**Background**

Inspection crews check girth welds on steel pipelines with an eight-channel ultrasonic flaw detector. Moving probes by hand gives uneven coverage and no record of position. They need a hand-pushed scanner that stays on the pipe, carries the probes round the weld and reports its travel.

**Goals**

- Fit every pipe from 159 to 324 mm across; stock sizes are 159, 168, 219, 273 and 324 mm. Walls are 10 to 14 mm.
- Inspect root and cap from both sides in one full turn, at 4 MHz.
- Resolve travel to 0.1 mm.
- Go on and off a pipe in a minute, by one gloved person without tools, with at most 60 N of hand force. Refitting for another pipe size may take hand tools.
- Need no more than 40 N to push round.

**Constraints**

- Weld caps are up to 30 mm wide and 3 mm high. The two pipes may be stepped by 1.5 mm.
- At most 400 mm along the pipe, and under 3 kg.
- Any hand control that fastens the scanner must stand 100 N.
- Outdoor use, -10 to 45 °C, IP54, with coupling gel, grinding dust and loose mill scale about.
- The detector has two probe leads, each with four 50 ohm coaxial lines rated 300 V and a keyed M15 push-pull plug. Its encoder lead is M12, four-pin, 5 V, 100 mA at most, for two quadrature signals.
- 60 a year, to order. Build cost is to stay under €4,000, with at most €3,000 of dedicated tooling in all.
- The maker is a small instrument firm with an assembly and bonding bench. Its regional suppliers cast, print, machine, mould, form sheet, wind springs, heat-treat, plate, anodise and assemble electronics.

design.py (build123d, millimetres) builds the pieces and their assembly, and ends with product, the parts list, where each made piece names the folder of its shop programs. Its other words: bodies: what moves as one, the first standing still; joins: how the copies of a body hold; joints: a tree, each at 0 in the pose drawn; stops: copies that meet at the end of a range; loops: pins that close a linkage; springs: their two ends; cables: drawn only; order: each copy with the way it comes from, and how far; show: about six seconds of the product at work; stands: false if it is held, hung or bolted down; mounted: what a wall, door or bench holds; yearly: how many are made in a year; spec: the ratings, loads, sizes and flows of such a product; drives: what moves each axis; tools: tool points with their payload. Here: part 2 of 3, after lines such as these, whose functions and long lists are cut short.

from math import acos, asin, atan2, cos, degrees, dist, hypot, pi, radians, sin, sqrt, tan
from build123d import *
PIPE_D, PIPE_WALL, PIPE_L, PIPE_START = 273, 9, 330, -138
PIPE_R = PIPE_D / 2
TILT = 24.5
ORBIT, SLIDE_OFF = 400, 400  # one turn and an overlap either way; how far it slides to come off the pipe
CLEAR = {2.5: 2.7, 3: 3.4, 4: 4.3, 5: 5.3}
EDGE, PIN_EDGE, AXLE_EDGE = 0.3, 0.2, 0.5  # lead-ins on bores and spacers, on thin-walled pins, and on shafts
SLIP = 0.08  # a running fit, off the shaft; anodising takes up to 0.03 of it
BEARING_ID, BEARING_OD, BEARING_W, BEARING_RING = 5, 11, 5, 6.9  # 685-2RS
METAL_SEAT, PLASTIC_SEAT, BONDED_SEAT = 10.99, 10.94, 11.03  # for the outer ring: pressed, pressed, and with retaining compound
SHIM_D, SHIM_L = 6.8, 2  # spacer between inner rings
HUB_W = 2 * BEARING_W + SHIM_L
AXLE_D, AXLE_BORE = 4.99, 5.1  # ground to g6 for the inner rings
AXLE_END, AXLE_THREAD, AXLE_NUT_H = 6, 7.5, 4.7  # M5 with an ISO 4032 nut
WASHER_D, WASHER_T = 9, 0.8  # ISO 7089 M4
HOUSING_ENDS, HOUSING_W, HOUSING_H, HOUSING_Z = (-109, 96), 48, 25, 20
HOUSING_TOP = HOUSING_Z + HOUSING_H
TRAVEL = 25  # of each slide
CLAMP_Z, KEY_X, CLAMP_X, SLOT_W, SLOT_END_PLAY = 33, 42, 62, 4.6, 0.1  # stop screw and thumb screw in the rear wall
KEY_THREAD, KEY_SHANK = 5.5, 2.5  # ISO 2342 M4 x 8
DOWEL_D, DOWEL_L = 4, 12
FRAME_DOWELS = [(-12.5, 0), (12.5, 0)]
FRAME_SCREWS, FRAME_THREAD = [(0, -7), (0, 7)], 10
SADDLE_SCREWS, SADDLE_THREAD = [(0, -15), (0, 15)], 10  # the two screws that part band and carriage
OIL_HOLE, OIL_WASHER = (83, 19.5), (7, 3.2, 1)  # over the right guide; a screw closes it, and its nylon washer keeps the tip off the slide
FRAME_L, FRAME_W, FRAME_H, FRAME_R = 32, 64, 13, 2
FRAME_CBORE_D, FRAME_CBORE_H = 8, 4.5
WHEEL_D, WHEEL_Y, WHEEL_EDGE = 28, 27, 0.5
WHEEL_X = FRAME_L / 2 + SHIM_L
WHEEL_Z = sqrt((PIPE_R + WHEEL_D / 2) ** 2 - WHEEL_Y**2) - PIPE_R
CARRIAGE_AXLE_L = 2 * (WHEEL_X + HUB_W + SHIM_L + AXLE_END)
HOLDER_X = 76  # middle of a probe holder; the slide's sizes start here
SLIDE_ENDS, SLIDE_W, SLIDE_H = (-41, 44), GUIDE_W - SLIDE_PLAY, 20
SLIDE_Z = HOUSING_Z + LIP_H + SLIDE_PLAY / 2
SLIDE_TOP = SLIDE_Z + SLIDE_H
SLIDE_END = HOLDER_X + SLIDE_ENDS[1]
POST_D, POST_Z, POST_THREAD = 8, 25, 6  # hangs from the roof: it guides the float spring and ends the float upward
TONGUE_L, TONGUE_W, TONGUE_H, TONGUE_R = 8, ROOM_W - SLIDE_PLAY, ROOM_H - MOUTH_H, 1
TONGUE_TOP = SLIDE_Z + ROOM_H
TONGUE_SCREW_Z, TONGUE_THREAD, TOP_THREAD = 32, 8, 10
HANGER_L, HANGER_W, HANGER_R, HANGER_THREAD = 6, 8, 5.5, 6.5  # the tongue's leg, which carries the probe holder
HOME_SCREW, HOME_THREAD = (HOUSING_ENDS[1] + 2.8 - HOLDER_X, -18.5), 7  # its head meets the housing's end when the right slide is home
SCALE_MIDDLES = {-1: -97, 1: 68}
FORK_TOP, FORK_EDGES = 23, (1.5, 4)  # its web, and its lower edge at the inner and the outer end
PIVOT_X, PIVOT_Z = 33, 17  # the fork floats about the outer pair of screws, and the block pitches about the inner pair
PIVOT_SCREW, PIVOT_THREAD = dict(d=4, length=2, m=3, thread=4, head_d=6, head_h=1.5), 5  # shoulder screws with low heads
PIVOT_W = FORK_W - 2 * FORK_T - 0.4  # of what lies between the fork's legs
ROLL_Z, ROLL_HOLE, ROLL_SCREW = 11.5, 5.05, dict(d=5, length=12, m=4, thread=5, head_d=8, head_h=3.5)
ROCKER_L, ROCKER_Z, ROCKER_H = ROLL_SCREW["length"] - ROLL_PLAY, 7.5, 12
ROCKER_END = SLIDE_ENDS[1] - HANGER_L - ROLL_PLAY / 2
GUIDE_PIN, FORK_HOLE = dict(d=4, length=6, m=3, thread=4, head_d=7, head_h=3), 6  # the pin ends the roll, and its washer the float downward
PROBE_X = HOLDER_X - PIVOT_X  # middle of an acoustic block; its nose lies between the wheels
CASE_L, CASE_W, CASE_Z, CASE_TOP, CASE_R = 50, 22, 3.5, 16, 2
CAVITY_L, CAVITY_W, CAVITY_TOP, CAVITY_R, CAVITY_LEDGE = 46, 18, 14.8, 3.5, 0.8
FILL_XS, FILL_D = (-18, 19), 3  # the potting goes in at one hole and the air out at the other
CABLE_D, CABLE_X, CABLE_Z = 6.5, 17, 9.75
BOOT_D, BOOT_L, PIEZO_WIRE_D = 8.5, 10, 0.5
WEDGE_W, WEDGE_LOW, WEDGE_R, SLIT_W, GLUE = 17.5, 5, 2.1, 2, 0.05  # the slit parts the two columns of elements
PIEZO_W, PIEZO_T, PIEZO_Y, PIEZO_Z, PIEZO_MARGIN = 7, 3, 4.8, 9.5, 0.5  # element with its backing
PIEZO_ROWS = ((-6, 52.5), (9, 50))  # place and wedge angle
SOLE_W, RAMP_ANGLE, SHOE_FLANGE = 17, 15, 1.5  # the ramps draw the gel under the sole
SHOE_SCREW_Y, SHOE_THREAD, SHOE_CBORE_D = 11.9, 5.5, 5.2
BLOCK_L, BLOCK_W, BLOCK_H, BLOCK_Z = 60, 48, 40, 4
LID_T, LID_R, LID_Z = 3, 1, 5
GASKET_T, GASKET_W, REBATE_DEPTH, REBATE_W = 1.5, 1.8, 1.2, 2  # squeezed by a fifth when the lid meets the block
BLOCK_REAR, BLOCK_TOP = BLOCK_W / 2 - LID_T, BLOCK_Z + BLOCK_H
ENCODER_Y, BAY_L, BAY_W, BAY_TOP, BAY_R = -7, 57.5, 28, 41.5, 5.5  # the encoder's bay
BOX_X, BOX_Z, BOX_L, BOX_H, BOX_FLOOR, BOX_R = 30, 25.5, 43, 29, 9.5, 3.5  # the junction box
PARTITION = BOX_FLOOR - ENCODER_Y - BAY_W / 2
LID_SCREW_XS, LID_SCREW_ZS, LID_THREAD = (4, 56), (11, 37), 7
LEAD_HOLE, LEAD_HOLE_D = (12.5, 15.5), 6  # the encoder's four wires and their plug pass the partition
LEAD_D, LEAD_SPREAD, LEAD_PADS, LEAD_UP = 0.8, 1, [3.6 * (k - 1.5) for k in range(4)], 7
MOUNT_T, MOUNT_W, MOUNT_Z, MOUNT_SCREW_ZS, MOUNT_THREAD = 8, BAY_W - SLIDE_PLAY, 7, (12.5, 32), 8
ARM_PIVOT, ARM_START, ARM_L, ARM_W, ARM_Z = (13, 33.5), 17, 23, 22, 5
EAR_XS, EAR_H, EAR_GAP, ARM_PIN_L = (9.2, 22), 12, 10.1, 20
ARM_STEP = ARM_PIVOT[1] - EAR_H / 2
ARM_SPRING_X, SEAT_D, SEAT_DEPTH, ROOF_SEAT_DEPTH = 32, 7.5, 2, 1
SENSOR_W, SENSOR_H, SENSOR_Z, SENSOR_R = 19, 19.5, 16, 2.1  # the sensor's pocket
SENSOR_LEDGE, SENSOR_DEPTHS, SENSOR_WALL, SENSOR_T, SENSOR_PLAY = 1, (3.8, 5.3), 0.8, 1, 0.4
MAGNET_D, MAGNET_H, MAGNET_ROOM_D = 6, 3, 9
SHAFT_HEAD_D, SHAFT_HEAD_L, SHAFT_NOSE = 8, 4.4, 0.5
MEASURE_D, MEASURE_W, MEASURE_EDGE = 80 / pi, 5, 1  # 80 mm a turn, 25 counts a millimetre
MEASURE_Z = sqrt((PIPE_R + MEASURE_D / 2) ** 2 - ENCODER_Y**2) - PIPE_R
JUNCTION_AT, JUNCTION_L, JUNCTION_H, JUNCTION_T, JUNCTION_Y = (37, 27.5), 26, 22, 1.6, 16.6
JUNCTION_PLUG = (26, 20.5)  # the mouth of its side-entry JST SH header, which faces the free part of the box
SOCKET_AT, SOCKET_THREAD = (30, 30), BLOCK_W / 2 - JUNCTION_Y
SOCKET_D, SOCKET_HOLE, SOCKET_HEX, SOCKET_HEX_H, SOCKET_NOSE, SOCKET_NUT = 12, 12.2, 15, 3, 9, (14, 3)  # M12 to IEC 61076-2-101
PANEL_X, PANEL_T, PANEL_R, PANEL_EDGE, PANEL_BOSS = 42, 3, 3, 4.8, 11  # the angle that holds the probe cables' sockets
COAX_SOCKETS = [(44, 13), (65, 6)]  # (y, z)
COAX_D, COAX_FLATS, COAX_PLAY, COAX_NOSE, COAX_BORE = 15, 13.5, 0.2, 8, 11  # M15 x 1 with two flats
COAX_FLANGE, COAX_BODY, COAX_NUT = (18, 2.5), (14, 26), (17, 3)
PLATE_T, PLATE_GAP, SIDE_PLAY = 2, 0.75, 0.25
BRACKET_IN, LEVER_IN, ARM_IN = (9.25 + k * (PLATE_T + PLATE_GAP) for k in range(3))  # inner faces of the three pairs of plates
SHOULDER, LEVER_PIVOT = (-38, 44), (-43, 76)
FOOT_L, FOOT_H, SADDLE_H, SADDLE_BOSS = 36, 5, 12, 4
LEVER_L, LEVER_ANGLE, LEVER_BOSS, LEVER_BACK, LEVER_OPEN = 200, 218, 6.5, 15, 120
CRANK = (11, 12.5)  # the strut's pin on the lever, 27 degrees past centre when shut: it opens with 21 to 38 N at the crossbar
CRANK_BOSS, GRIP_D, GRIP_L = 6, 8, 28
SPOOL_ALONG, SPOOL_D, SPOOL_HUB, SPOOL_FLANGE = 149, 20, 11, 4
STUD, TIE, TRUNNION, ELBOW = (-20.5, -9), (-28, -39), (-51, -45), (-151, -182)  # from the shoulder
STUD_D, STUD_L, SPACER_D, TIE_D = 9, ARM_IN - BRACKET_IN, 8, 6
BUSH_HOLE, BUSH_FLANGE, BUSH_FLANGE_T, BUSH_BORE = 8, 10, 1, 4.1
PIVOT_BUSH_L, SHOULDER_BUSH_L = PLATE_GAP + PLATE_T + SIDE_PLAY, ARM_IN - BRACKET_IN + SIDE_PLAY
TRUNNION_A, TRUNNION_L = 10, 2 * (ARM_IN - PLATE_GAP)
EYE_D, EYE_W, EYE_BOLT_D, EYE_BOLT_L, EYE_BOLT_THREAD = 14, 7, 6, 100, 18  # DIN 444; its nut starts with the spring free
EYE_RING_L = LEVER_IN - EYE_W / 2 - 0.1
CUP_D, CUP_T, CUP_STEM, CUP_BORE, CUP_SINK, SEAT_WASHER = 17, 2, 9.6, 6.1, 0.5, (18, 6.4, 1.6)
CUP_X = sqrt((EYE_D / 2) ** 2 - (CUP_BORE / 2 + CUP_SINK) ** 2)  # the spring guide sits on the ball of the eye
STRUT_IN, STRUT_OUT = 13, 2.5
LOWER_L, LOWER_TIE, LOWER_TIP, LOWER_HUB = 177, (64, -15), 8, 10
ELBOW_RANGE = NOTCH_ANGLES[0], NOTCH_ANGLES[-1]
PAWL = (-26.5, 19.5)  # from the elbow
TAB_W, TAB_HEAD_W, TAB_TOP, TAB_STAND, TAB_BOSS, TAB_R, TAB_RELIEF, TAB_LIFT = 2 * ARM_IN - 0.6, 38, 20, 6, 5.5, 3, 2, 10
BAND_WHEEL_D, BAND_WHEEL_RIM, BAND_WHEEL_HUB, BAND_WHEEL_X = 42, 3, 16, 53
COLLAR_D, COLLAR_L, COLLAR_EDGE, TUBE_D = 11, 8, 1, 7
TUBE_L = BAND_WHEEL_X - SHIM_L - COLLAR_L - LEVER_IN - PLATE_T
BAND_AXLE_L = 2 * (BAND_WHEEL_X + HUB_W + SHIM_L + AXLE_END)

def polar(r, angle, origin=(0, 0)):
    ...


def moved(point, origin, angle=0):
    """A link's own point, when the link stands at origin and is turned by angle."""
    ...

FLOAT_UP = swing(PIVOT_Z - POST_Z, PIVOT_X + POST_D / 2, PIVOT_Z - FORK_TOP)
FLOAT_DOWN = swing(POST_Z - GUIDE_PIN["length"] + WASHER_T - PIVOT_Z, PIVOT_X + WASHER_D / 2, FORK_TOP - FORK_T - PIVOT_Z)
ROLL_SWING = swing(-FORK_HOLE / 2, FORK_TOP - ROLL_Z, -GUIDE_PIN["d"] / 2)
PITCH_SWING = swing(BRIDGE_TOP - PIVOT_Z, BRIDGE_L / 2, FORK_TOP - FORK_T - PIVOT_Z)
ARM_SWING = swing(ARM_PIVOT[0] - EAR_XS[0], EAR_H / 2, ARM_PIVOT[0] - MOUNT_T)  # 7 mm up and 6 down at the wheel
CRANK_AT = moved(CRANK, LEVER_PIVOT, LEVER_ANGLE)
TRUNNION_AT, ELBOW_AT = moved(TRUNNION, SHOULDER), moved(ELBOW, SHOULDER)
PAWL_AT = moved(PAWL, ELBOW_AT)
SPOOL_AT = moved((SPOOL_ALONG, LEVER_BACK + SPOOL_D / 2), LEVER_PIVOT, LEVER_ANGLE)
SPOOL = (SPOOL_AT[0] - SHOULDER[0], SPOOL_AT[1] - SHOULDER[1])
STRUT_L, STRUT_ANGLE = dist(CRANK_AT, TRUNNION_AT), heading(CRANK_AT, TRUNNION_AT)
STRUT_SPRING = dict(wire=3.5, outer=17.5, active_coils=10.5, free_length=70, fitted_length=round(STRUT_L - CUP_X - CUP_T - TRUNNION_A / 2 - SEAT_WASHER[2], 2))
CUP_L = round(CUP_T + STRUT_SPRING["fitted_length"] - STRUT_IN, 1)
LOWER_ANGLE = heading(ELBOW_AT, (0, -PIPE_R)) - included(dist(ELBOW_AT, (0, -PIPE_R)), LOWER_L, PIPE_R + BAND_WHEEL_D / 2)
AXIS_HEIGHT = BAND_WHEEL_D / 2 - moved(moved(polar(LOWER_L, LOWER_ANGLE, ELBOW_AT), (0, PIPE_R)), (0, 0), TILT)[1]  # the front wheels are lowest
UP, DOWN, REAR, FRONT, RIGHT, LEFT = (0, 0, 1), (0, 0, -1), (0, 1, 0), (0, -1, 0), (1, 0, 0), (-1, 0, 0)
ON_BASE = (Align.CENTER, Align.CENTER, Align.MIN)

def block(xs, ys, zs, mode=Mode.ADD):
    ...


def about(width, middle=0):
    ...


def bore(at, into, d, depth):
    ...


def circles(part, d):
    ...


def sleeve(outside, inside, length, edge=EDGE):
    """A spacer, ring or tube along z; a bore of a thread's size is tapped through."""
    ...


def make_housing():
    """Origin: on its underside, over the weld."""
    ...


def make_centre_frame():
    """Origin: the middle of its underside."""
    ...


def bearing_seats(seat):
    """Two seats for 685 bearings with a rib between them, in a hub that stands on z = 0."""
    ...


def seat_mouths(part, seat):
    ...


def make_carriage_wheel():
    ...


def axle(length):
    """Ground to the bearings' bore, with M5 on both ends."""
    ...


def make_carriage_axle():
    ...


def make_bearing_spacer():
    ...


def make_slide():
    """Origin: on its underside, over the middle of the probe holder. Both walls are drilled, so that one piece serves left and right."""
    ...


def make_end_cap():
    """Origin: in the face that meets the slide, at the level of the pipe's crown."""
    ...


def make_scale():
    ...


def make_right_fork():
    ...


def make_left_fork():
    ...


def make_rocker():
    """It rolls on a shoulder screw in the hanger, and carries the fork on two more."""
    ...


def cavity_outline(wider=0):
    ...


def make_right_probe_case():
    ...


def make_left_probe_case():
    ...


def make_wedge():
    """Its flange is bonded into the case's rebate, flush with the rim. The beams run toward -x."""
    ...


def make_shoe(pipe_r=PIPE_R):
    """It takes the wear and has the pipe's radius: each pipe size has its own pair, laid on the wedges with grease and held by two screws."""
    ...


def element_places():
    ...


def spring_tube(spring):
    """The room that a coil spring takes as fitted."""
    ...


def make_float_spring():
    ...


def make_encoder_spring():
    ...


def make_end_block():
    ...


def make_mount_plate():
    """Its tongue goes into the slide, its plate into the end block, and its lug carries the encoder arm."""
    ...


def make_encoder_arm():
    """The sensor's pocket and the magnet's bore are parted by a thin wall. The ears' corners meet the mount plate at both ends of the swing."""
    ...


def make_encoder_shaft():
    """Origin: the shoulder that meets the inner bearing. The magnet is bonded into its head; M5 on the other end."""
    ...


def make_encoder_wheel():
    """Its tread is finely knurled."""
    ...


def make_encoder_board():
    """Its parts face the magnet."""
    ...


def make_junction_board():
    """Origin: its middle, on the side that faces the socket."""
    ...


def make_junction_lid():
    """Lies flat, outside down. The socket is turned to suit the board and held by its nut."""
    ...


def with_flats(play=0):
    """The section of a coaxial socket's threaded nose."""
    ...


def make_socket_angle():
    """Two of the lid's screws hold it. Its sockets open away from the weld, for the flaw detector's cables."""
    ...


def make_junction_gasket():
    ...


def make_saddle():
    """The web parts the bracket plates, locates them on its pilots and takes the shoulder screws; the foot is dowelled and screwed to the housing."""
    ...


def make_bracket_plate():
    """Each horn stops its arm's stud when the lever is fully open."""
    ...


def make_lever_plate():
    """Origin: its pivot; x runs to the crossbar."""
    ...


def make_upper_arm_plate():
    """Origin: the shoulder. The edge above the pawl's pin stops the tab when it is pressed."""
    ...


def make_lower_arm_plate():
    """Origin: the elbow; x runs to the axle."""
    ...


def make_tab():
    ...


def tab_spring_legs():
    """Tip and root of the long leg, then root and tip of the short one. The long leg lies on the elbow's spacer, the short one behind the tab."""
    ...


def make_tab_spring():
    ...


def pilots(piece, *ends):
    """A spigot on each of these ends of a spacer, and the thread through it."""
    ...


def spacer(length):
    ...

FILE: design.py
def make_saddle_spacer():
    return spacer(2 * BRACKET_IN)


def make_link_spacer():
    return spacer(2 * LEVER_IN)


def make_arm_spacer():
    return spacer(2 * ARM_IN)


def make_crank_pin():
    return sleeve(TIE_D - SLIP, 4, 2 * LEVER_IN, PIN_EDGE)


def make_arm_pin():
    return sleeve(TIE_D, 4, 2 * ARM_IN, PIN_EDGE)


def make_stop_stud():
    with BuildPart() as stud:
        Cylinder(STUD_D / 2, STUD_L, align=ON_BASE)
        chamfer(circles(stud, STUD_D), EDGE)
        pilots(stud, (STUD_L, UP))
    return stud.part


def make_grip():
    return sleeve(GRIP_D, CLEAR[4], GRIP_L)


def make_eye_ring():
    return sleeve(SPACER_D, TIE_D, EYE_RING_L)


def bush(length):
    """It goes in from outside and is clamped by its screw; the outer plate turns on it, under its flange."""
    with BuildPart() as piece:
        Cylinder((BUSH_HOLE - SLIP) / 2, length, align=ON_BASE)
        chamfer(piece.edges().sort_by(Axis.Z)[0], PIN_EDGE)
        with Locations((0, 0, length)):
            Cylinder(BUSH_FLANGE / 2, BUSH_FLANGE_T, align=ON_BASE)
        Hole(BUSH_BORE / 2)
    return piece.part


def make_pivot_bush():
    return bush(PIVOT_BUSH_L)


def make_shoulder_bush():
    return bush(SHOULDER_BUSH_L)


def make_spool():
    """Ties the arm plates together; the shut lever rests on its flanges."""
    with BuildPart() as spool:
        Cylinder(SPOOL_HUB / 2, 2 * ARM_IN, align=ON_BASE)
        with Locations((0, 0, 0), (0, 0, 2 * ARM_IN - SPOOL_FLANGE)):
            Cylinder(SPOOL_D / 2, SPOOL_FLANGE, align=ON_BASE)
        chamfer(circles(spool, SPOOL_D).sort_by(Axis.Z)[::3], EDGE)
        pilots(spool, (0, DOWN), (2 * ARM_IN, UP))
    return spool.part


def make_trunnion():
    """The strut passes through it along x; it pivots about z."""
    with BuildPart() as trunnion:
        Box(TRUNNION_A, TRUNNION_A, TRUNNION_L)
        Hole(4 / 2)
        bore((-TRUNNION_A / 2, 0, 0), RIGHT, CUP_BORE, TRUNNION_A)
    return trunnion.part


def make_spring_guide():
    """Lies against the bolt's eye; its stem guides the spring and ends the strut's travel."""
    with BuildPart() as guide:
        Cylinder(CUP_STEM / 2, CUP_L, align=ON_BASE)
        chamfer(guide.edges().sort_by(Axis.Z)[-1], AXLE_EDGE)
        Cylinder(CUP_D / 2, CUP_T, align=ON_BASE)
        Hole(CUP_BORE / 2)
        chamfer(circles(guide, CUP_BORE).sort_by(Axis.Z)[0], CUP_SINK)
    return guide.part


def make_strut_spring():
    return spring_tube(STRUT_SPRING)


def make_band_wheel():
    with BuildPart() as wheel:
        Cylinder(BAND_WHEEL_D / 2, BAND_WHEEL_RIM, align=ON_BASE)
        chamfer(circles(wheel, BAND_WHEEL_D), AXLE_EDGE)
        Cylinder(BAND_WHEEL_HUB / 2, HUB_W, align=ON_BASE)
        chamfer(wheel.edges().sort_by(Axis.Z)[-1], AXLE_EDGE)
        bearing_seats(METAL_SEAT)
        chamfer(seat_mouths(wheel, METAL_SEAT), EDGE)
    return wheel.part


def make_band_axle():
    return axle(BAND_AXLE_L)


def make_axle_collar():
    return sleeve(COLLAR_D, AXLE_BORE, COLLAR_L, COLLAR_EDGE)


def make_outer_tube():
    return sleeve(TUBE_D, AXLE_BORE, TUBE_L, 0)


def make_inner_tube():
    return sleeve(TUBE_D, AXLE_BORE, 2 * LEVER_IN, 0)


# ================================================================ bought pieces
def shank(m, length):
    with BuildPart() as piece:
        Cylinder(m / 2, length, align=(Align.CENTER, Align.CENTER, Align.MAX))
        chamfer(piece.edges().sort_by(Axis.Z)[0], 0.11 * m)
    return piece.part


def hexagon(across_flats, z):
    with BuildSketch(Plane.XY.offset(z)) as sketch:
        RegularPolygon(across_flats / 2, 6, major_radius=False)
    return sketch.sketch


def cap_screw(m, length):
    head, key = {3: (5.5, 2.5), 4: (7, 3), 5: (8.5, 4)}[m]
    with BuildPart() as screw:
        Cylinder(head / 2, m, align=ON_BASE)
        chamfer(screw.edges().sort_by(Axis.Z)[-1], 0.1 * m)
        add(shank(m, length))
        extrude(hexagon(key, m), amount=-0.55 * m, mode=Mode.SUBTRACT)
    return screw.part


def button_screw(m, length):
    head, height, key = {2.5: (4.7, 1.4, 1.5), 3: (5.7, 1.65, 2), 4: (7.6, 2.2, 2.5)}[m]
    with BuildPart() as screw:
        with BuildSketch(Plane.XZ):
            with BuildLine():
                Polyline((0.21 * head, height), (0, height), (0, 0), (head / 2, 0), (head / 2, 0.15 * height))
                RadiusArc((head / 2, 0.15 * height), (0.21 * head, height), -0.65 * head)
            make_face()
        revolve(axis=Axis.Z)
        add(shank(m, length))
        extrude(hexagon(key, height), amount=-0.6 * height, mode=Mode.SUBTRACT)
    return screw.part


def nut(m, across_flats, height, collar=0):
    with BuildPart() as piece:
        Cylinder(0.58 * across_flats, height, align=ON_BASE)
        chamfer(piece.edges().filter_by(GeomType.CIRCLE), 0.075 * across_flats)
        extrude(hexagon(across_flats, 0), amount=height, mode=Mode.INTERSECT)
        if collar:
            Cylinder(0.46 * across_flats, height + collar, align=ON_BASE)
        Hole(m / 2)
    return piece.part


def dowel(d, length):
    with BuildPart() as pin:
        Cylinder(d / 2, length, align=ON_BASE)
        chamfer(pin.edges().filter_by(GeomType.CIRCLE), d / 10)
    return pin.part


def make_stop_screw():
    """Headless; origin at the thread's end, where the plain shank that rides in the housing's slot begins."""
    with BuildPart() as screw:
        add(shank(4, KEY_THREAD))
        Cylinder(2, KEY_SHANK, align=ON_BASE)
        block(about(4), about(0.6), (KEY_SHANK - 1.2, KEY_SHANK), Mode.SUBTRACT)
    return screw.part


def shoulder_screw(d, length, m, thread, head_d, head_h):
    """Origin at its shoulder, the thread toward -z."""
    with BuildPart() as screw:
        Cylinder((d - 0.02) / 2, length, align=ON_BASE)
        with Locations((0, 0, length)):
            Cylinder(head_d / 2, head_h, align=ON_BASE)
        chamfer(screw.edges().sort_by(Axis.Z)[-1], EDGE)
        add(shank(m, thread))
        extrude(hexagon(m - 1, length + head_h), amount=-m / 2, mode=Mode.SUBTRACT)
    return screw.part


def make_thumb_screw():
    """DIN 464 M4 x 10."""
    with BuildPart() as screw:
        with Locations((0, 0, 6)):
            Cylinder(8, 3.5, align=ON_BASE)
        chamfer(screw.edges().filter_by(GeomType.CIRCLE), 0.4)
        with PolarLocations(8.2, 24):
            Cylinder(0.5, 20, mode=Mode.SUBTRACT)
        Cylinder(4, 6, align=ON_BASE)
        add(shank(4, 10))
    return screw.part


def make_eye_bolt():
    """Origin: the middle of its eye, whose axis is z; the shank runs along x."""
    with BuildPart() as bolt:
        Sphere(EYE_D / 2, rotation=(0, 0, 180))
        Box(EYE_D + 1, EYE_D + 1, EYE_W, mode=Mode.INTERSECT)
        with Locations(Plane.YZ):
            Cylinder(EYE_BOLT_D / 2, EYE_BOLT_L, align=ON_BASE)
        Hole(TIE_D / 2)
    return bolt.part


def make_socket():
    """The key inside its nose sets the plug. Its pins, and the sealing ring under its flange, are left out"""
    with BuildPart() as piece:
        Cylinder(SOCKET_D / 2, SOCKET_THREAD, align=(Align.CENTER, Align.CENTER, Align.MAX))
        extrude(hexagon(SOCKET_HEX, 0), amount=SOCKET_HEX_H)
        Cylinder(SOCKET_D / 2, SOCKET_HEX_H + SOCKET_NOSE, align=ON_BASE)
        bore((0, 0, SOCKET_HEX_H), UP, 8.4, SOCKET_NOSE)
        block((3.2, 4.4), about(1.4), (SOCKET_HEX_H, SOCKET_HEX_H + SOCKET_NOSE))
    return piece.part


def make_probe_socket():
    """It ends a probe's cable, which its collet grips. Origin: the face of its flange. Its four coaxial contacts are left out"""
    with BuildPart() as piece:
        extrude(with_flats(), amount=COAX_NOSE)
        for d, length in (COAX_FLANGE, COAX_BODY):
            Cylinder(d / 2, length, align=(Align.CENTER, Align.CENTER, Align.MAX))
        chamfer(piece.edges().sort_by(Axis.Z)[0], 2)
        bore((0, 0, 0), UP, COAX_BORE, COAX_NOSE)
        block((COAX_BORE / 2 - 1, COAX_BORE / 2), about(1.4), (0, COAX_NOSE))
    return piece.part


def make_piezo_element():
    with BuildPart() as element:
        Box(PIEZO_W, PIEZO_W, PIEZO_T, align=ON_BASE)
    return element.part


def make_probe_potting():
    """It fills the case round wedge, elements and leads: it seals them and soaks up the wedge's echoes."""
    with BuildPart() as potting:
        extrude(Plane.XY.offset(WEDGE_LOW) * cavity_outline(), amount=CAVITY_TOP - WEDGE_LOW)
        with Locations(*((x, 0, CAVITY_TOP) for x in FILL_XS)):
            Cylinder(FILL_D / 2, CASE_TOP - CAVITY_TOP, align=ON_BASE)
        add(make_wedge(), mode=Mode.SUBTRACT)
        with Locations(*element_places()):
            Box(PIEZO_W, PIEZO_W, PIEZO_T, align=ON_BASE, mode=Mode.SUBTRACT)
    return potting.part


def make_potting():
    with BuildPart() as potting:
        with BuildSketch():
            RectangleRounded(SENSOR_W, SENSOR_H, SENSOR_R)
            with Locations(*((x, LEAD_UP) for x in LEAD_PADS)):
                Circle(LEAD_D / 2 + 0.1, mode=Mode.SUBTRACT)
        extrude(amount=SENSOR_DEPTHS[0] - SENSOR_T)
    return potting.part


def lead_places():
    """Where the four wires lie in the partition's hole, from its middle."""
    return [polar(LEAD_SPREAD, 135 + 90 * k) for k in range(4)]


def make_lead_seal():
    with BuildPart() as seal:
        Cylinder(LEAD_HOLE_D / 2, PARTITION, align=ON_BASE)
        with Locations(*lead_places()):
            Hole(LEAD_D / 2)
    return seal.part


def make_pipe():
    with BuildPart() as pipe:
        Cylinder(PIPE_R, PIPE_L, align=ON_BASE)
        chamfer(circles(pipe, PIPE_D), 1.5)
        Hole(PIPE_R - PIPE_WALL)
    return pipe.part


# ================================================================ where each copy stands, what it moves with, and when it goes in
CARRIAGE = Pos(0, 0, AXIS_HEIGHT) * Rot(TILT, 0, 0) * Pos(0, 0, PIPE_R)
places, bodies, rolling = {}, {"pipe": []}, {}
joins, joints, stops, loops, springs, cables = [], [], [], [], [], []


def spot(frame, x=0, y=0, z=0):
    return [round(v, 3) for v in (frame * Pos(x, y, z)).position]


def way(frame, direction=UP):
    return [round(v, 6) for v in (frame * Pos(direction)).position - frame.position]


def facing(at, direction):
    return Location(Plane(at, z_dir=direction))


def copy(piece, body, place):
    places.setdefault(piece, []).append(place)
    bodies.setdefault(body, []).append(f"{piece}-{len(places[piece])}")
    return bodies[body][-1]


def put(names, frame=None, direction=UP, travel=20):
    step = {"put": [names] if isinstance(names, str) else list(names)}
    return step | {"from": way(frame, direction), "travel": travel} if frame else step


def fit(piece, body, place, travel=20):
    """A copy that goes in along its own axis: the step that puts it there."""
    return put(copy(piece, body, place), place, UP, travel)


def of(step):
    return step["put"][0]


def group(name, steps, frame, direction, travel):
    return [{"group": name, "steps": steps}, put("@" + name, frame, direction, travel)]


def joint(name, kind, on, moves, frame, axis=UP, **more):
    joints.append({"name": name, "type": kind, "on": on, "moves": moves, "at": spot(frame), "axis": way(frame, axis), **more})


def cable(d, finish, frame, start, end, *runs):
    """Runs are a body and the points that it carries; start and end are the directions at the two ends."""
    points = [(body, Vector(point)) for body, *some in runs for point in some]
    chords = [(b - a).normalized() for (_, a), (_, b) in zip(points, points[1:])]
    ways = [Vector(start), *((a + b).normalized() for a, b in zip(chords, chords[1:])), Vector(end)]
    cables.append({"d": d, "finish": finish, "through": [[body, spot(frame, *point), way(frame, direction)] for (body, point), direction in zip(points, ways)]})


def bearing(on, wheel, place, direction):
    rings = [copy("Bearing inner ring", on, place), copy("Bearing outer ring", wheel, place)]
    return put(rings, place, direction, 15)


def wheel_joint(name, on, middle, d):
    """A wheel that the pipe turns by friction."""
    joint(name, "hinge", on, name, Pos(middle.position), RIGHT)
    rolling[name] = PIPE_D / d


def wheel_unit(piece, d, name, on, end, flipped=False):
    """Spacer, wheel with two bearings, spacer and nut on an axle's end; end's z runs outward from the hub's inner face."""
    wheel = copy(piece, name, end * Pos(0, 0, HUB_W) * Rot(180, 0, 0) if flipped else end)
    inner = bearing(on, name, end, DOWN)
    middle = fit("Bearing spacer", on, end * Pos(0, 0, BEARING_W))
    outer = bearing(on, name, end * Pos(0, 0, BEARING_W + SHIM_L), UP)
    joins.extend([step["put"][1], wheel, "press"] for step in (inner, outer))
    wheel_joint(name, on, end * Pos(0, 0, HUB_W / 2), d)
    return [
        fit("Bearing spacer", on, end * Pos(0, 0, -SHIM_L), 25), *group(name, [put(wheel), inner, middle, outer], end, UP, 25),
        fit("Bearing spacer", on, end * Pos(0, 0, HUB_W)), fit("Axle nut, thread lock", on, end * Pos(0, 0, HUB_W + SHIM_L))]


def element_wires(body, frame, side, row, column):
    """An element's coaxial lead, from its backing to the cable's mouth, the front row's through the wedge's slit; core and screen lie side by side"""
    x, angle = PIEZO_ROWS[row]
    back_x, back_z = polar(PIEZO_T, 90 - angle, (x, PIEZO_Z))
    for k, colour in ((-1, "white"), (1, "black")):
        y, mouth_x, mouth_z = column * PIEZO_Y + 0.6 * k, CABLE_X - 0.8 * column - 0.4 * k, CABLE_Z + 1.2 * row - 0.6
        between = [(14, y + 1, 12)] if row else [(-0.5, y / 2, 11.5 + 0.4 * k), (3, 0.4 * column, 10.5 + 0.4 * k), (12, 0.4 * column, 9 + 0.4 * k)]
        way_out = [(back_x, y, back_z), *between, (mouth_x, 8, mouth_z), (mouth_x, CAVITY_W / 2 + 1, mouth_z)]
        cable(PIEZO_WIRE_D, f"{colour} plastic", frame, (side * sin(radians(angle)), 0, cos(radians(angle))), REAR, (body, *((side * a, b, c) for a, b, c in way_out)))


def acoustic_block(hand, side, middle):
    """The steps that build one block: wedge, four elements, case, cable boot, potting and shoe."""
    body, aimed = f"{hand} probe", middle * Rot(0, 0, 90 - 90 * side)
    wedge, case = copy("Wedge", body, aimed), copy(f"{hand.title()} probe case", body, middle)
    elements = [fit("Piezo element", body, aimed * place, 15) for place in element_places()]
    boot = fit("Cable boot", body, middle * facing((side * CABLE_X, CAVITY_W / 2, CABLE_Z), REAR))
    potting, shoe = copy("Probe potting", body, aimed), copy("Shoe", body, aimed)
    screws = [fit("Button screw M2.5x6", body, middle * facing((0, y, CASE_Z - SHOE_FLANGE), DOWN)) for y in (-SHOE_SCREW_Y, SHOE_SCREW_Y)]
    joins.extend([[wedge, case, "glue"], [of(boot), case, "glue"], [potting, case, "glue"], *([of(step), wedge, "glue"] for step in elements)])
    for row in (0, 1):
        for column in (-1, 1):
            element_wires(body, middle, side, row, column)
    return [put(wedge), *elements, put(case, middle, UP, 20), boot, put(potting) | {"in_place": "poured"}, put(shoe, middle, DOWN, 10), *screws], case


def probe_slide(hand, side):
    """The steps that hang rocker, fork and acoustic block in their slide, and run the slide into the housing."""
    slide_body, rocker_body, holder, probe = (f"{hand} {name}" for name in ("slide", "rocker", "holder", "probe"))
    away = CARRIAGE * Rot(0, 0, 90 - 90 * side)
    middle = away * Pos(HOLDER_X, 0, 0)
    pivot_screws = lambda body, x: [fit("Pivot screw, thread lock", body, middle * facing((x, y * PIVOT_W / 2, PIVOT_Z), (0, y, 0))) for y in (-1, 1)]

    end_piece = copy("Mount plate" if side > 0 else "End cap", slide_body, away * Pos(SLIDE_END, 0, 0))
    rocker, channel = copy("Rocker", rocker_body, middle), copy(f"{hand.title()} fork", holder, CARRIAGE * Pos(side * HOLDER_X, 0, 0))
    block_steps, case = acoustic_block(hand, side, CARRIAGE * Pos(side * PROBE_X, 0, 0))
    hung = [
        put(end_piece), put(rocker, away, LEFT, 15), fit("Roll screw, thread lock", slide_body, away * facing((SLIDE_END - HANGER_L, 0, ROLL_Z), LEFT), 25),
        put(channel, away, LEFT, 25), *pivot_screws(rocker_body, PIVOT_X), *group(probe, block_steps, away, DOWN, 25), *pivot_screws(probe, -PIVOT_X)]

    slide, coil = copy("Slide", slide_body, middle * Pos(0, 0, SLIDE_Z)), copy("Float spring", holder, middle * Pos(0, 0, FORK_TOP))
    scale = fit("Scale", slide_body, CARRIAGE * Pos(SCALE_MIDDLES[side], 0, SLIDE_TOP))
    joins.append([of(scale), slide, "glue"])
    springs.append({"copy": coil, "from": [holder, spot(middle, 0, 0, FORK_TOP)], "to": [slide_body, spot(middle, 0, 0, TONGUE_TOP)]})
    pin_at = middle * facing((0, 0, POST_Z), DOWN)
    pin_washer, pin = fit("Washer M4", slide_body, pin_at * Pos(0, 0, GUIDE_PIN["length"] - WASHER_T), 25), fit("Guide pin, thread lock", slide_body, pin_at, 30)
    steps = [put(slide), scale, put(coil, away, DOWN, 20), *group(holder, hung, away, DOWN, 30)]
    steps += [fit("Button screw M3x12", slide_body, away * facing((SLIDE_END - TONGUE_L / 2, y * SLIDE_W / 2, TONGUE_SCREW_Z), (0, y, 0))) for y in (-1, 1)]
    steps += [pin_washer, pin]

    key = fit("Stop screw, thread lock", slide_body, CARRIAGE * facing((side * KEY_X, SLIDE_W / 2, CLAMP_Z), REAR))
    washer = fit("Washer M4", slide_body, CARRIAGE * facing((side * CLAMP_X, HOUSING_W / 2, CLAMP_Z), REAR))
    clamp = fit("Thumb screw", slide_body, CARRIAGE * facing((side * CLAMP_X, HOUSING_W / 2 + WASHER_T, CLAMP_Z), REAR))
    joint(f"{hand} spacing", "slide", "carriage", slide_body, middle * Pos(0, 0, CLAMP_Z), RIGHT, range=[0, TRAVEL], holds_by=[of(washer), "Housing-1"])
    joint(f"{hand} roll", "hinge", slide_body, rocker_body, middle * Pos(ROCKER_END - ROCKER_L / 2, 0, ROLL_Z), RIGHT, range=[-ROLL_SWING, ROLL_SWING], after=OFF_PIPE)
    joint(f"{hand} float", "hinge", rocker_body, holder, middle * Pos(PIVOT_X, 0, PIVOT_Z), REAR, range=[-FLOAT_DOWN, FLOAT_UP], after=OFF_PIPE)
    joint(f"{hand} pitch", "hinge", holder, probe, middle * Pos(-PIVOT_X, 0, PIVOT_Z), REAR, range=[-PITCH_SWING, PITCH_SWING], after=OFF_PIPE)
    stops.extend([
        {"joint": f"{hand} spacing", "at": 0, "between": [of(key), "Housing-1"]}, {"joint": f"{hand} spacing", "at": TRAVEL, "between": [of(clamp), "Housing-1"]},
        {"joint": f"{hand} float", "at": -FLOAT_DOWN, "between": [channel, of(pin_washer)]}, {"joint": f"{hand} float", "at": FLOAT_UP, "between": [channel, slide]},
        *({"joint": f"{hand} roll", "at": end * ROLL_SWING, "between": [channel, of(pin)]} for end in (-1, 1)),
        *({"joint": f"{hand} pitch", "at": end * PITCH_SWING, "between": [case, channel]} for end in (-1, 1))])
    return [*group(slide_body, steps, away, RIGHT, 100), key, washer, clamp]

def end_block():
    """The steps that build the encoder on the mount plate and close the end block over it."""
    body, at = "right slide", CARRIAGE * Pos(SLIDE_END, 0, 0)
    bay = at * Pos(0, ENCODER_Y, 0)
    shaft_at = bay * facing((ARM_START + ARM_L - HUB_W, 0, MEASURE_Z), RIGHT)
    sensor_at = bay * Location(Plane((ARM_START + SENSOR_DEPTHS[0] - SENSOR_T, 0, SENSOR_Z), x_dir=REAR, z_dir=RIGHT))
    arm, shaft = copy("Encoder arm", "encoder arm", bay), copy("Encoder shaft", "encoder wheel", shaft_at)
    magnet = copy("Encoder magnet", "encoder wheel", shaft_at * Pos(0, 0, -SHAFT_HEAD_L))
    inner, outer = (bearing("encoder wheel", "encoder arm", shaft_at * Pos(0, 0, z), UP) | {"travel": 25} for z in (0, BEARING_W + SHIM_L))
    shims = [fit("Bearing spacer", "encoder wheel", shaft_at * Pos(0, 0, z), 25) for z in (BEARING_W, HUB_W)]
    wheel = fit("Encoder wheel", "encoder wheel", shaft_at * Pos(0, 0, HUB_W + SHIM_L))
    lock = fit("Axle nut, thread lock", "encoder wheel", shaft_at * Pos(0, 0, HUB_W + SHIM_L + MEASURE_W))
    board = copy("Encoder board", "encoder arm", sensor_at)
    potting = copy("Sensor potting", "encoder arm", sensor_at * Pos(0, 0, SENSOR_T - SENSOR_DEPTHS[0]))
    pivot = fit("Dowel 4x20", body, bay * facing((ARM_PIVOT[0], -ARM_PIN_L / 2, ARM_PIVOT[1]), REAR), 30)
    coil = fit("Encoder spring", "encoder arm", bay * Pos(ARM_SPRING_X, 0, ARM_STEP - SEAT_DEPTH))
    cartridge = [put(shaft), put(magnet, shaft_at, DOWN, 10), inner, shims[0], outer, shims[1], wheel, lock]
    encoder = [put(arm), *group("encoder shaft", cartridge, shaft_at, UP, 20), put(board, sensor_at, DOWN, 10), put(potting) | {"in_place": "poured"}]

    cover = copy("End block", body, at)
    seal = copy("Lead seal", body, at * facing((LEAD_HOLE[0], ENCODER_Y + BAY_W / 2, LEAD_HOLE[1]), REAR))
    screws = [fit("Button screw M3x10", body, at * facing((MOUNT_T / 2, -BLOCK_W / 2, z), FRONT)) for z in MOUNT_SCREW_ZS]
    top_screw = fit("Brass screw M3x12", body, at * Pos(-TONGUE_L / 2, 0, SLIDE_TOP))
    upright = Rot(90, 0, 0)
    lid, gasket = (copy(piece, body, at * Pos(0, y, 0) * upright) for piece, y in (("Junction lid", BLOCK_W / 2), ("Junction gasket", BLOCK_REAR - REBATE_DEPTH + GASKET_T)))
    socket_at = at * facing((SOCKET_AT[0], BLOCK_W / 2, SOCKET_AT[1]), REAR)
    socket, socket_nut = fit("Instrument socket", body, socket_at), fit("Socket nut", body, socket_at * Pos(0, 0, -LID_T) * Rot(180, 0, 0))
    junction = fit("Junction board", body, at * Pos(JUNCTION_AT[0], JUNCTION_Y, JUNCTION_AT[1]) * upright)
    lid_screws = lambda piece, x, y: [fit(piece, body, at * facing((x, y, z), REAR)) for z in LID_SCREW_ZS]
    outside = [*lid_screws("Button screw M3x8", LID_SCREW_XS[0], BLOCK_W / 2), put(copy("Socket angle", body, at), at, REAR), *lid_screws("Button screw M3x12", LID_SCREW_XS[1], BLOCK_W / 2 + PANEL_T)]
    for y, z in COAX_SOCKETS:
        place = at * Location(Plane((PANEL_X, y, z), x_dir=REAR, z_dir=RIGHT))
        outside += [put(copy("Probe socket", body, place), place, DOWN), fit("Probe socket nut", body, place * Pos(0, 0, PANEL_T))]

    joins.extend([
        [magnet, shaft, "glue"], [inner["put"][1], arm, "glue"], [outer["put"][1], arm, "glue"], [board, potting, "glue"], [potting, arm, "glue"],
        [of(pivot), "Mount plate-1", "press"], [seal, cover, "glue"], [of(socket), of(junction), "solder"]])
    joint("encoder arm", "hinge", body, "encoder arm", bay * Pos(ARM_PIVOT[0], 0, ARM_PIVOT[1]), FRONT, range=[-ARM_SWING, ARM_SWING], after=OFF_PIPE)
    stops.extend({"joint": "encoder arm", "at": end, "between": [arm, "Mount plate-1"]} for end in (-ARM_SWING, ARM_SWING))
    wheel_joint("encoder wheel", "encoder arm", shaft_at * Pos(0, 0, HUB_W / 2), MEASURE_D)
    springs.append({"copy": of(coil), "from": ["encoder arm", spot(bay, ARM_SPRING_X, 0, ARM_STEP - SEAT_DEPTH)], "to": [body, spot(bay, ARM_SPRING_X, 0, BAY_TOP + ROOF_SEAT_DEPTH)]})
    return [
        top_screw, *group("encoder", encoder, at, RIGHT, 20), pivot, coil, put(cover, at, UP, 45), *screws, put(seal) | {"in_place": "poured"}, put(gasket, at, REAR),
        *group("junction", [put(lid), socket, socket_nut, junction], at, REAR, 20), *outside]


def carriage():
    housing = copy("Housing", "carriage", CARRIAGE * Pos(0, 0, HOUSING_Z))
    frame_z = HOUSING_Z - FRAME_H
    steps = [put(housing)]
    for x, y in FRAME_DOWELS:
        steps += [fit("Dowel 4x12", "carriage", CARRIAGE * facing((x, y, z), direction)) for z, direction in ((HOUSING_Z + DOWEL_L / 2, DOWN), (HOUSING_TOP + FOOT_H - DOWEL_L - 0.5, UP))]
    joins.extend([of(step), housing, "press"] for step in steps[1:])
    bogie = [put(copy("Centre frame", "carriage", CARRIAGE * Pos(0, 0, frame_z)))]
    for name, y in (("front", -WHEEL_Y), ("rear", WHEEL_Y)):
        bogie.append(fit("Carriage axle", "carriage", CARRIAGE * facing((-CARRIAGE_AXLE_L / 2, y, WHEEL_Z), RIGHT), 70))
        for hand, side in HANDS:
            bogie += wheel_unit("Carriage wheel", WHEEL_D, f"{name} {hand} wheel", "carriage", CARRIAGE * facing((side * WHEEL_X, y, WHEEL_Z), (side, 0, 0)), flipped=True)
    steps += group("bogie", bogie, CARRIAGE, DOWN, 20)
    steps += [fit("Cap screw M4x16, thread lock", "carriage", CARRIAGE * facing((x, y, frame_z + FRAME_CBORE_H), DOWN)) for x, y in FRAME_SCREWS]
    for hand, side in HANDS:
        steps += probe_slide(hand, side)
    oil_hole = CARRIAGE * Pos(*OIL_HOLE, HOUSING_TOP)
    steps += [fit("Nylon washer", "carriage", oil_hole), fit("Cap screw M3x4", "carriage", oil_hole * Pos(0, 0, OIL_WASHER[2]))]
    steps.append(fit("Cap screw M3x6", "right slide", CARRIAGE * Pos(HOLDER_X, 0, SLIDE_TOP) * Pos(*HOME_SCREW)))
    return steps + end_block()


def outward(frame, point, face):
    """The two places on a cross pin's ends, far side first, each with z pointing away from the band's middle."""
    return [frame * Pos(*point, -face) * Rot(180, 0, 0), frame * Pos(*point, face)]


def plates(piece, body, frame, inner):
    return [copy(piece, body, frame * Pos(0, 0, z)) for z in (-inner - PLATE_T, inner)]


def screwed(screw, body, frame, point, face):
    """The steps that put the far and the near screw into a cross pin."""
    return [fit(screw, body, place, 50) for place in outward(frame, point, face)]


def bushed(screw, body, frame, point, face, length):
    """A pivot's far and near side, each a bush and the screw that clamps it."""
    piece = "Pivot bush" if length == PIVOT_BUSH_L else "Shoulder bush"
    return [[fit(piece, body, place), fit(screw, body, place * Pos(0, 0, length + BUSH_FLANGE_T), 50)] for place in outward(frame, point, face)]


def band_arm(name, band):
    """The steps that build one arm with its lever and strut, and hang it on the bracket."""
    lever, rod, trunnion, upper, lower, tab = (f"{name} {part}" for part in ("lever", "strut", "trunnion", "upper arm", "lower arm", "tab"))
    lever_at, strut_at = band * Pos(*LEVER_PIVOT) * Rot(0, 0, LEVER_ANGLE), band * Pos(*CRANK_AT) * Rot(0, 0, STRUT_ANGLE)
    upper_at, lower_at, tab_at = band * Pos(*SHOULDER), band * Pos(*ELBOW_AT) * Rot(0, 0, LOWER_ANGLE), band * Pos(*PAWL_AT)
    trunnion_at = strut_at * Pos(STRUT_L, 0, 0)
    along = lambda x: strut_at * facing((x, 0, 0), RIGHT)
    lever_out, arm_out = LEVER_IN + PLATE_T, ARM_IN + PLATE_T
    cap, button = "Cap screw M4x12, thread lock", "Button screw M4x10, thread lock"

    # Strut: the spring pushes the trunnion toward the lock nut, which pulls the arm open.
    seat_x = STRUT_L - TRUNNION_A / 2 - SEAT_WASHER[2]
    eye = copy("Eye bolt", rod, strut_at)
    guide, coil = fit("Spring guide", rod, along(CUP_X), EYE_BOLT_L), fit("Strut spring", rod, along(CUP_X + CUP_T), EYE_BOLT_L)
    seat, block_name = fit("Seat washer", trunnion, along(seat_x), 40), copy("Trunnion", trunnion, trunnion_at)
    lock = fit("Lock nut M6", rod, along(STRUT_L + TRUNNION_A / 2 + STRUT_OUT), 30)
    strut = [put(eye), guide, coil, seat, put(block_name, strut_at, RIGHT, 40), lock]
    springs.append({"copy": of(coil), "from": [rod, spot(strut_at, CUP_X + CUP_T)], "to": [trunnion, spot(strut_at, seat_x)]})

    # Lever with its crossbar. In every link each cross pin is screwed to the far plate at once, and the near plate closes them.
    lever_plates = plates("Lever plate", lever, lever_at, LEVER_IN)
    rings = [copy("Eye ring", lever, place) for place in outward(lever_at, CRANK, LEVER_IN - EYE_RING_L)]
    crank_screws = screwed(cap, lever, lever_at, CRANK, lever_out)
    grips = [[fit("Grip", lever, place), fit("Cap screw M4x40, thread lock", lever, place * Pos(0, 0, GRIP_L), 50)] for place in outward(lever_at, (LEVER_L, 0), lever_out)]
    lever_steps = [
        put(lever_plates[0]), fit("Link spacer", lever, lever_at * Pos(LEVER_L, 0, -LEVER_IN)), *grips[0], fit("Crank pin", lever, lever_at * Pos(*CRANK, -LEVER_IN)), crank_screws[0],
        put(rings[0], band, UP, 25), *group(rod, strut, band, UP, 25), put(rings[1], band), put(lever_plates[1], band), crank_screws[1], *grips[1]]

    # Lower arm with its axle. The rear wheels face the other way, so that the rims pass each other on a 175 mm pipe.
    lower_plates, tie_screws = plates("Lower arm plate", lower, lower_at, LEVER_IN), screwed(button, lower, lower_at, LOWER_TIE, lever_out)
    lower_steps = [
        put(lower_plates[0]), *(fit("Link spacer", lower, lower_at * Pos(*point, -LEVER_IN)) for point in ((0, 0), LOWER_TIE)), tie_screws[0], put(lower_plates[1], band), tie_screws[1],
        put(copy("Inner tube", lower, lower_at * Pos(LOWER_L, 0, -LEVER_IN)), lower_at, RIGHT), fit("Band axle", lower, lower_at * Pos(LOWER_L, 0, -BAND_AXLE_L / 2), 90)]
    for place, hand in zip(outward(lower_at, (LOWER_L, 0), lever_out), ("left", "right") if name == "front" else ("right", "left")):
        lower_steps += [fit("Axle collar", lower, place, 65), fit("Outer tube", lower, place * Pos(0, 0, COLLAR_L), 55)]
        lower_steps += wheel_unit("Band wheel", BAND_WHEEL_D, f"{name} {hand} band wheel", lower, place * Pos(0, 0, BAND_WHEEL_X - lever_out), name == "rear")

    # Upper arm, with the lower arm, the tab and the strut's trunnion between its plates.
    upper_plates = plates("Upper arm plate", upper, upper_at, ARM_IN)
    studs = [copy("Stop stud", upper, place) for place in outward(upper_at, STUD, ARM_IN - STUD_L)]
    spool, tie, pawl_pin = (fit(piece, upper, place * Pos(0, 0, -ARM_IN), 35) for piece, place in (("Spool", band * Pos(*SPOOL_AT)), ("Arm spacer", upper_at * Pos(*TIE)), ("Arm pin", tab_at)))
    stud_screws, spool_screws, spacer_screws, pawl_screws = (screwed(screw, upper, upper_at, point, arm_out) for screw, point in (
        ("Button screw M4x6, thread lock", STUD), (button, SPOOL), (cap, TIE), (button, moved(PAWL, ELBOW))))
    elbow_pivot, trunnion_pivot = (bushed(cap, body, band, point, lever_out, PIVOT_BUSH_L) for body, point in ((lower, ELBOW_AT), (trunnion, TRUNNION_AT)))
    pawl, pawl_spring = copy("Tab", tab, tab_at), copy("Tab spring", tab, tab_at)
    long_tip, _, _, short_tip = tab_spring_legs()
    springs.append({"copy": pawl_spring, "from": [lower, spot(tab_at, *long_tip)], "to": [tab, spot(tab_at, *short_tip)]})
    with_stud = lambda k: [put(upper_plates[k]), put(studs[k], band, (UP, DOWN)[k]), stud_screws[k]]
    steps = [
        *with_stud(0), spool, spool_screws[0], tie, spacer_screws[0], *group(lower, lower_steps, lower_at, RIGHT, 60), *elbow_pivot[0],
        put(pawl, band, LEFT), put(pawl_spring, band, (*polar(1, 45), 0), 30), pawl_pin, pawl_screws[0], *group(lever, lever_steps, band, UP, 35), *trunnion_pivot[0],
        *group(f"{upper} plate", with_stud(1), band, UP, 20), spool_screws[1], spacer_screws[1], pawl_screws[1], *elbow_pivot[1], *trunnion_pivot[1]]

    # Shut, the strut's spring holds the lever past centre on the spool; only open is it in the hand. Both ends of its range
    # are those with the strut as drawn: on another pipe it shuts between -2 and 17 degrees, and off the pipe it opens to 130
    joint(lever, "hinge", "carriage", lever, lever_at, DOWN, range=[0, LEVER_OPEN], after={rod: 0, **OFF_PIPE}, holds_by="hand")
    # Eye and shoulder have no range here because they follow lever and strut; the shoulder swings from -7 to 26 degrees
    joint(f"{name} eye", "hinge", lever, rod, strut_at)
    joint(rod, "slide", rod, trunnion, trunnion_at, RIGHT, range=[-STRUT_IN, STRUT_OUT], after={lever: 55, **OFF_PIPE})
    joint(f"{name} shoulder", "hinge", "carriage", upper, upper_at, DOWN)
    joint(f"{name} elbow", "hinge", upper, lower, lower_at, range=list(ELBOW_RANGE), after={tab: TAB_LIFT, **OFF_PIPE}, holds_by=[pawl, lower_plates[0]])
    joint(tab, "hinge", upper, tab, tab_at, DOWN, range=[0, TAB_LIFT])
    loops.append({"between": [trunnion, upper], "at": spot(trunnion_at), "axis": way(band)})
    stops.extend([
        {"joint": lever, "at": 0, "between": [lever_plates[0], of(spool)]}, {"joint": lever, "at": LEVER_OPEN, "between": [studs[0], "Bracket plate-1" if name == "front" else "Bracket plate-2"]},
        {"joint": rod, "at": -STRUT_IN, "between": [of(guide), of(seat)]}, {"joint": rod, "at": STRUT_OUT, "between": [of(lock), block_name]},
        {"joint": tab, "at": 0, "between": [pawl, lower_plates[0]]}, {"joint": tab, "at": TAB_LIFT, "between": [pawl, upper_plates[0]]},
        *({"joint": f"{name} elbow", "at": end, "between": [pawl, lower_plates[0]]} for end in ELBOW_RANGE)])
    pivots = [
        *bushed("Cap screw M4x16, thread lock", "carriage", band, SHOULDER, BRACKET_IN + PLATE_T, SHOULDER_BUSH_L),
        *bushed(cap, "carriage", band, LEVER_PIVOT, BRACKET_IN + PLATE_T, PIVOT_BUSH_L)]
    return [*group(f"{name} arm", steps, band, (*polar(1, 172), 0), 60), *(step for side in pivots for step in side)]


def bracket_and_arms():
    front, rear = CARRIAGE * Location(Plane.YZ), CARRIAGE * Rot(0, 0, 180) * Location(Plane.YZ)
    far, near = plates("Bracket plate", "carriage", front, BRACKET_IN)
    steps = [put(copy("Saddle", "carriage", front)), put(far, front, DOWN)]
    steps += [fit("Saddle spacer", "carriage", frame * Pos(*LEVER_PIVOT, -BRACKET_IN)) | {"from": way(front)} for frame in (front, rear)]
    steps += [put(near, front), *band_arm("front", front), *band_arm("rear", rear)]
    return [*group("band", steps, CARRIAGE, UP, 8), *(fit("Cap screw M5x20", "carriage", CARRIAGE * Pos(x, y, HOUSING_TOP + SADDLE_H), 50) for x, y in SADDLE_SCREWS)]


def harness():
    """The left probe's cable arches over the band and the right one's makes a short loop; both drop behind the housing to their sockets."""
    # The loops hang free between boot and socket, and give as slide and lever move; the points on the carriage only shape them
    boot_x, boot_y, collet = PROBE_X + CABLE_X, CAVITY_W / 2 + 1, SLIDE_END + PANEL_X - COAX_BODY[1]
    arch = [(-60, 62, 18), (-52, 80, 33), (-37, 89, 46), (-15, 90, 58), (6, 90, 62), (27, 90, 56), (42, 89, 40), (50, 86, 20), (63, 78, 5), (85, 62, 4)]
    loop = [(58, 39, 17), (53, 47, 36), (44, 49, 55), (40, 58, 71), (42, 75, 74), (49, 90, 60), (53, 99, 40), (57, 103, 16), (69, 101, -3), (90, 88, -5)]
    for hand, side, straight, points, (y, z) in zip(("left", "right"), (-1, 1), (34, 21), (arch, loop), COAX_SOCKETS):
        cable(CABLE_D, JACKET, CARRIAGE, REAR, RIGHT, (f"{hand} probe", *((side * boot_x, at, CABLE_Z) for at in (boot_y, CAVITY_W / 2 + BOOT_L, straight))),
              ("carriage", *points), ("right slide", (collet - 22, y + 4, z - 2), (collet, y, z)))
    # The encoder's wires are potted in at the sensor and at the partition. Their loop in the junction box lets the lid come off; they end in a keyed JST SH plug
    plug_y = JUNCTION_Y - JUNCTION_T - 1.5
    for k, (pad, (across, up), colour) in enumerate(zip(LEAD_PADS, lead_places(), ("white", "green", "red", "black"))):
        x, y, z, pad_z = LEAD_HOLE[0] + across, ENCODER_Y + pad, LEAD_HOLE[1] - up, SENSOR_Z + LEAD_UP
        spare = [(10 + k, plug_y, 23), (10 + k, plug_y, 32), (15, plug_y, 38.5 - k), (21 - k, plug_y, 33), (21 - k, plug_y, 26)]
        cable(LEAD_D, f"{colour} plastic", CARRIAGE * Pos(SLIDE_END, 0, 0), LEFT, RIGHT,
              ("encoder arm", (ARM_START + SENSOR_DEPTHS[0] - SENSOR_T, y, pad_z), (ARM_START + 0.5, y, pad_z), (ARM_START, y, pad_z)),
              ("right slide", (x, y + 1, pad_z - 3), (x, y + 5, z), (x, BOX_FLOOR - PARTITION, z), (x, BOX_FLOOR, z), (x, plug_y, z + 3), *spare, (JUNCTION_PLUG[0], plug_y, JUNCTION_PLUG[1] + 1.5 - k)))


HANDS, JACKET = (("left", -1), ("right", 1)), "#33383c rubber"
OFF_PIPE = {"orbit.slide": -SLIDE_OFF}
AXIS = Pos(0, 0, AXIS_HEIGHT)
pipe = copy("Pipe", "pipe", AXIS * facing((PIPE_START, 0, 0), RIGHT))
# The wheels roll round the pipe without end, and the hand holds the place; the range is what the instrument's cable allows.
joint("orbit", "turn-slide", "pipe", "carriage", AXIS, RIGHT, range={"slide": [-SLIDE_OFF, 0], "turn": [-ORBIT, ORBIT]}, comes_out=True, holds_by="hand")
order = [*carriage(), *bracket_and_arms(), put(pipe, AXIS, RIGHT, 350)]
harness()


def each(name, piece):
    return [place * piece for place in places[name]]


if __name__ == "__main__":
    assembly = Compound(children=[
        *each("Pipe", make_pipe()),  # Pipe
        *each("Housing", make_housing()),  # Housing
        *each("Centre frame", make_centre_frame()),  # Centre frame
        *each("Carriage axle", make_carriage_axle()),  # Carriage axle
        *each("Carriage wheel", make_carriage_wheel()),  # Carriage wheel
        *each("Bearing spacer", make_bearing_spacer()),  # Bearing spacer
        *each("Slide", make_slide()),  # Slide
        *each("Scale", make_scale()),  # Scale
        *each("End cap", make_end_cap()),  # End cap
        *each("Rocker", make_rocker()),  # Rocker
        *each("Left fork", make_left_fork()),  # Left fork
        *each("Right fork", make_right_fork()),  # Right fork
        *each("Float spring", make_float_spring()),  # Float spring
        *each("Left probe case", make_left_probe_case()),  # Left probe case
        *each("Right probe case", make_right_probe_case()),  # Right probe case
        *each("Wedge", make_wedge()),  # Wedge
        *each("Shoe", make_shoe()),  # Shoe
        *each("End block", make_end_block()),  # End block
        *each("Mount plate", make_mount_plate()),  # Mount plate
        *each("Encoder arm", make_encoder_arm()),  # Encoder arm
        *each("Encoder spring", make_encoder_spring()),  # Encoder spring
        *each("Encoder shaft", make_encoder_shaft()),  # Encoder shaft
        *each("Encoder wheel", make_encoder_wheel()),  # Encoder wheel
        *each("Encoder board", make_encoder_board()),  # Encoder board
        *each("Junction board", make_junction_board()),  # Junction board
        *each("Junction lid", make_junction_lid()),  # Junction lid
        *each("Junction gasket", make_junction_gasket()),  # Junction gasket
        *each("Socket angle", make_socket_angle()),  # Socket angle
        *each("Saddle", make_saddle()),  # Saddle
        *each("Bracket plate", make_bracket_plate()),  # Bracket plate
        *each("Lever plate", make_lever_plate()),  # Lever plate
        *each("Upper arm plate", make_upper_arm_plate()),  # Upper arm plate
        *each("Lower arm plate", make_lower_arm_plate()),  # Lower arm plate
        *each("Tab", make_tab()),  # Tab
        *each("Tab spring", make_tab_spring()),  # Tab spring
        *each("Saddle spacer", make_saddle_spacer()),  # Saddle spacer
        *each("Link spacer", make_link_spacer()),  # Link spacer
        *each("Arm spacer", make_arm_spacer()),  # Arm spacer
        *each("Crank pin", make_crank_pin()),  # Crank pin
        *each("Arm pin", make_arm_pin()),  # Arm pin
        *each("Stop stud", make_stop_stud()),  # Stop stud
        *each("Grip", make_grip()),  # Grip
        *each("Eye ring", make_eye_ring()),  # Eye ring
        *each("Pivot bush", make_pivot_bush()),  # Pivot bush
        *each("Shoulder bush", make_shoulder_bush()),  # Shoulder bush
        *each("Spool", make_spool()),  # Spool
        *each("Trunnion", make_trunnion()),  # Trunnion
        *each("Spring guide", make_spring_guide()),  # Spring guide
        *each("Strut spring", make_strut_spring()),  # Strut spring
        *each("Band wheel", make_band_wheel()),  # Band wheel
        *each("Band axle", make_band_axle()),  # Band axle
        *each("Axle collar", make_axle_collar()),  # Axle collar
        *each("Outer tube", make_outer_tube()),  # Outer tube
        *each("Inner tube", make_inner_tube()),  # Inner tube
        *each("Bearing inner ring", sleeve(BEARING_RING, BEARING_ID, BEARING_W, 0)),  # Bearing inner ring
        *each("Bearing outer ring", sleeve(BEARING_OD, BEARING_RING + 0.2, BEARING_W)),  # Bearing outer ring
        *each("Button screw M2.5x6", button_screw(2.5, 6)),  # Button screw M2.5x6
        *each("Button screw M3x8", button_screw(3, 8)),  # Button screw M3x8
        *each("Button screw M3x10", button_screw(3, 10)),  # Button screw M3x10
        *each("Button screw M3x12", button_screw(3, 12)),  # Button screw M3x12
        *each("Brass screw M3x12", button_screw(3, 12)),  # Brass screw M3x12
        *each("Button screw M4x6, thread lock", button_screw(4, 6)),  # Button screw M4x6, thread lock
        *each("Button screw M4x10, thread lock", button_screw(4, 10)),  # Button screw M4x10, thread lock
        *each("Cap screw M3x4", cap_screw(3, 4)),  # Cap screw M3x4
        *each("Cap screw M3x6", cap_screw(3, 6)),  # Cap screw M3x6
        *each("Cap screw M4x12, thread lock", cap_screw(4, 12)),  # Cap screw M4x12, thread lock
        *each("Cap screw M4x16, thread lock", cap_screw(4, 16)),  # Cap screw M4x16, thread lock
        *each("Cap screw M4x40, thread lock", cap_screw(4, 40)),  # Cap screw M4x40, thread lock
        *each("Cap screw M5x20", cap_screw(5, 20)),  # Cap screw M5x20
        *each("Thumb screw", make_thumb_screw()),  # Thumb screw
        *each("Pivot screw, thread lock", shoulder_screw(**PIVOT_SCREW)),  # Pivot screw, thread lock
        *each("Roll screw, thread lock", shoulder_screw(**ROLL_SCREW)),  # Roll screw, thread lock
        *each("Guide pin, thread lock", shoulder_screw(**GUIDE_PIN)),  # Guide pin, thread lock
        *each("Eye bolt", make_eye_bolt()),  # Eye bolt
        *each("Axle nut, thread lock", nut(5, 8, AXLE_NUT_H)),  # Axle nut, thread lock
        *each("Lock nut M6", nut(6, 10, 5.2, 1.8)),  # Lock nut M6
        *each("Washer M4", sleeve(WASHER_D, CLEAR[4], WASHER_T, 0)),  # Washer M4
        *each("Nylon washer", sleeve(*OIL_WASHER, 0)),  # Nylon washer
        *each("Seat washer", sleeve(*SEAT_WASHER, 0)),  # Seat washer
        *each("Stop screw, thread lock", make_stop_screw()),  # Stop screw, thread lock
        *each("Dowel 4x12", dowel(DOWEL_D, DOWEL_L)),  # Dowel 4x12
        *each("Dowel 4x20", dowel(DOWEL_D, ARM_PIN_L)),  # Dowel 4x20
        *each("Piezo element", make_piezo_element()),  # Piezo element
        *each("Cable boot", sleeve(BOOT_D, CABLE_D, BOOT_L)),  # Cable boot
        *each("Probe potting", make_probe_potting()),  # Probe potting
        *each("Encoder magnet", dowel(MAGNET_D, MAGNET_H)),  # Encoder magnet
        *each("Sensor potting", make_potting()),  # Sensor potting
        *each("Lead seal", make_lead_seal()),  # Lead seal
        *each("Probe socket", make_probe_socket()),  # Probe socket
        *each("Probe socket nut", nut(COAX_D, *COAX_NUT)),  # Probe socket nut
        *each("Instrument socket", make_socket()),  # Instrument socket
        *each("Socket nut", nut(SOCKET_D, *SOCKET_NUT)),  # Socket nut
    ])

ALUMINIUM, SHEET_ALUMINIUM, STRONG_ALUMINIUM = "aluminium 6061-T6", "aluminium 5052-H32", "aluminium 7075-T6"
STAINLESS, TURNED, HARDENED = "stainless steel 304", "stainless steel 303", "stainless steel 420"
BLACK, GREEN, GREY = "#1e2120 anodised", "#8fb85a anodised", "#7d7c79 anodised"
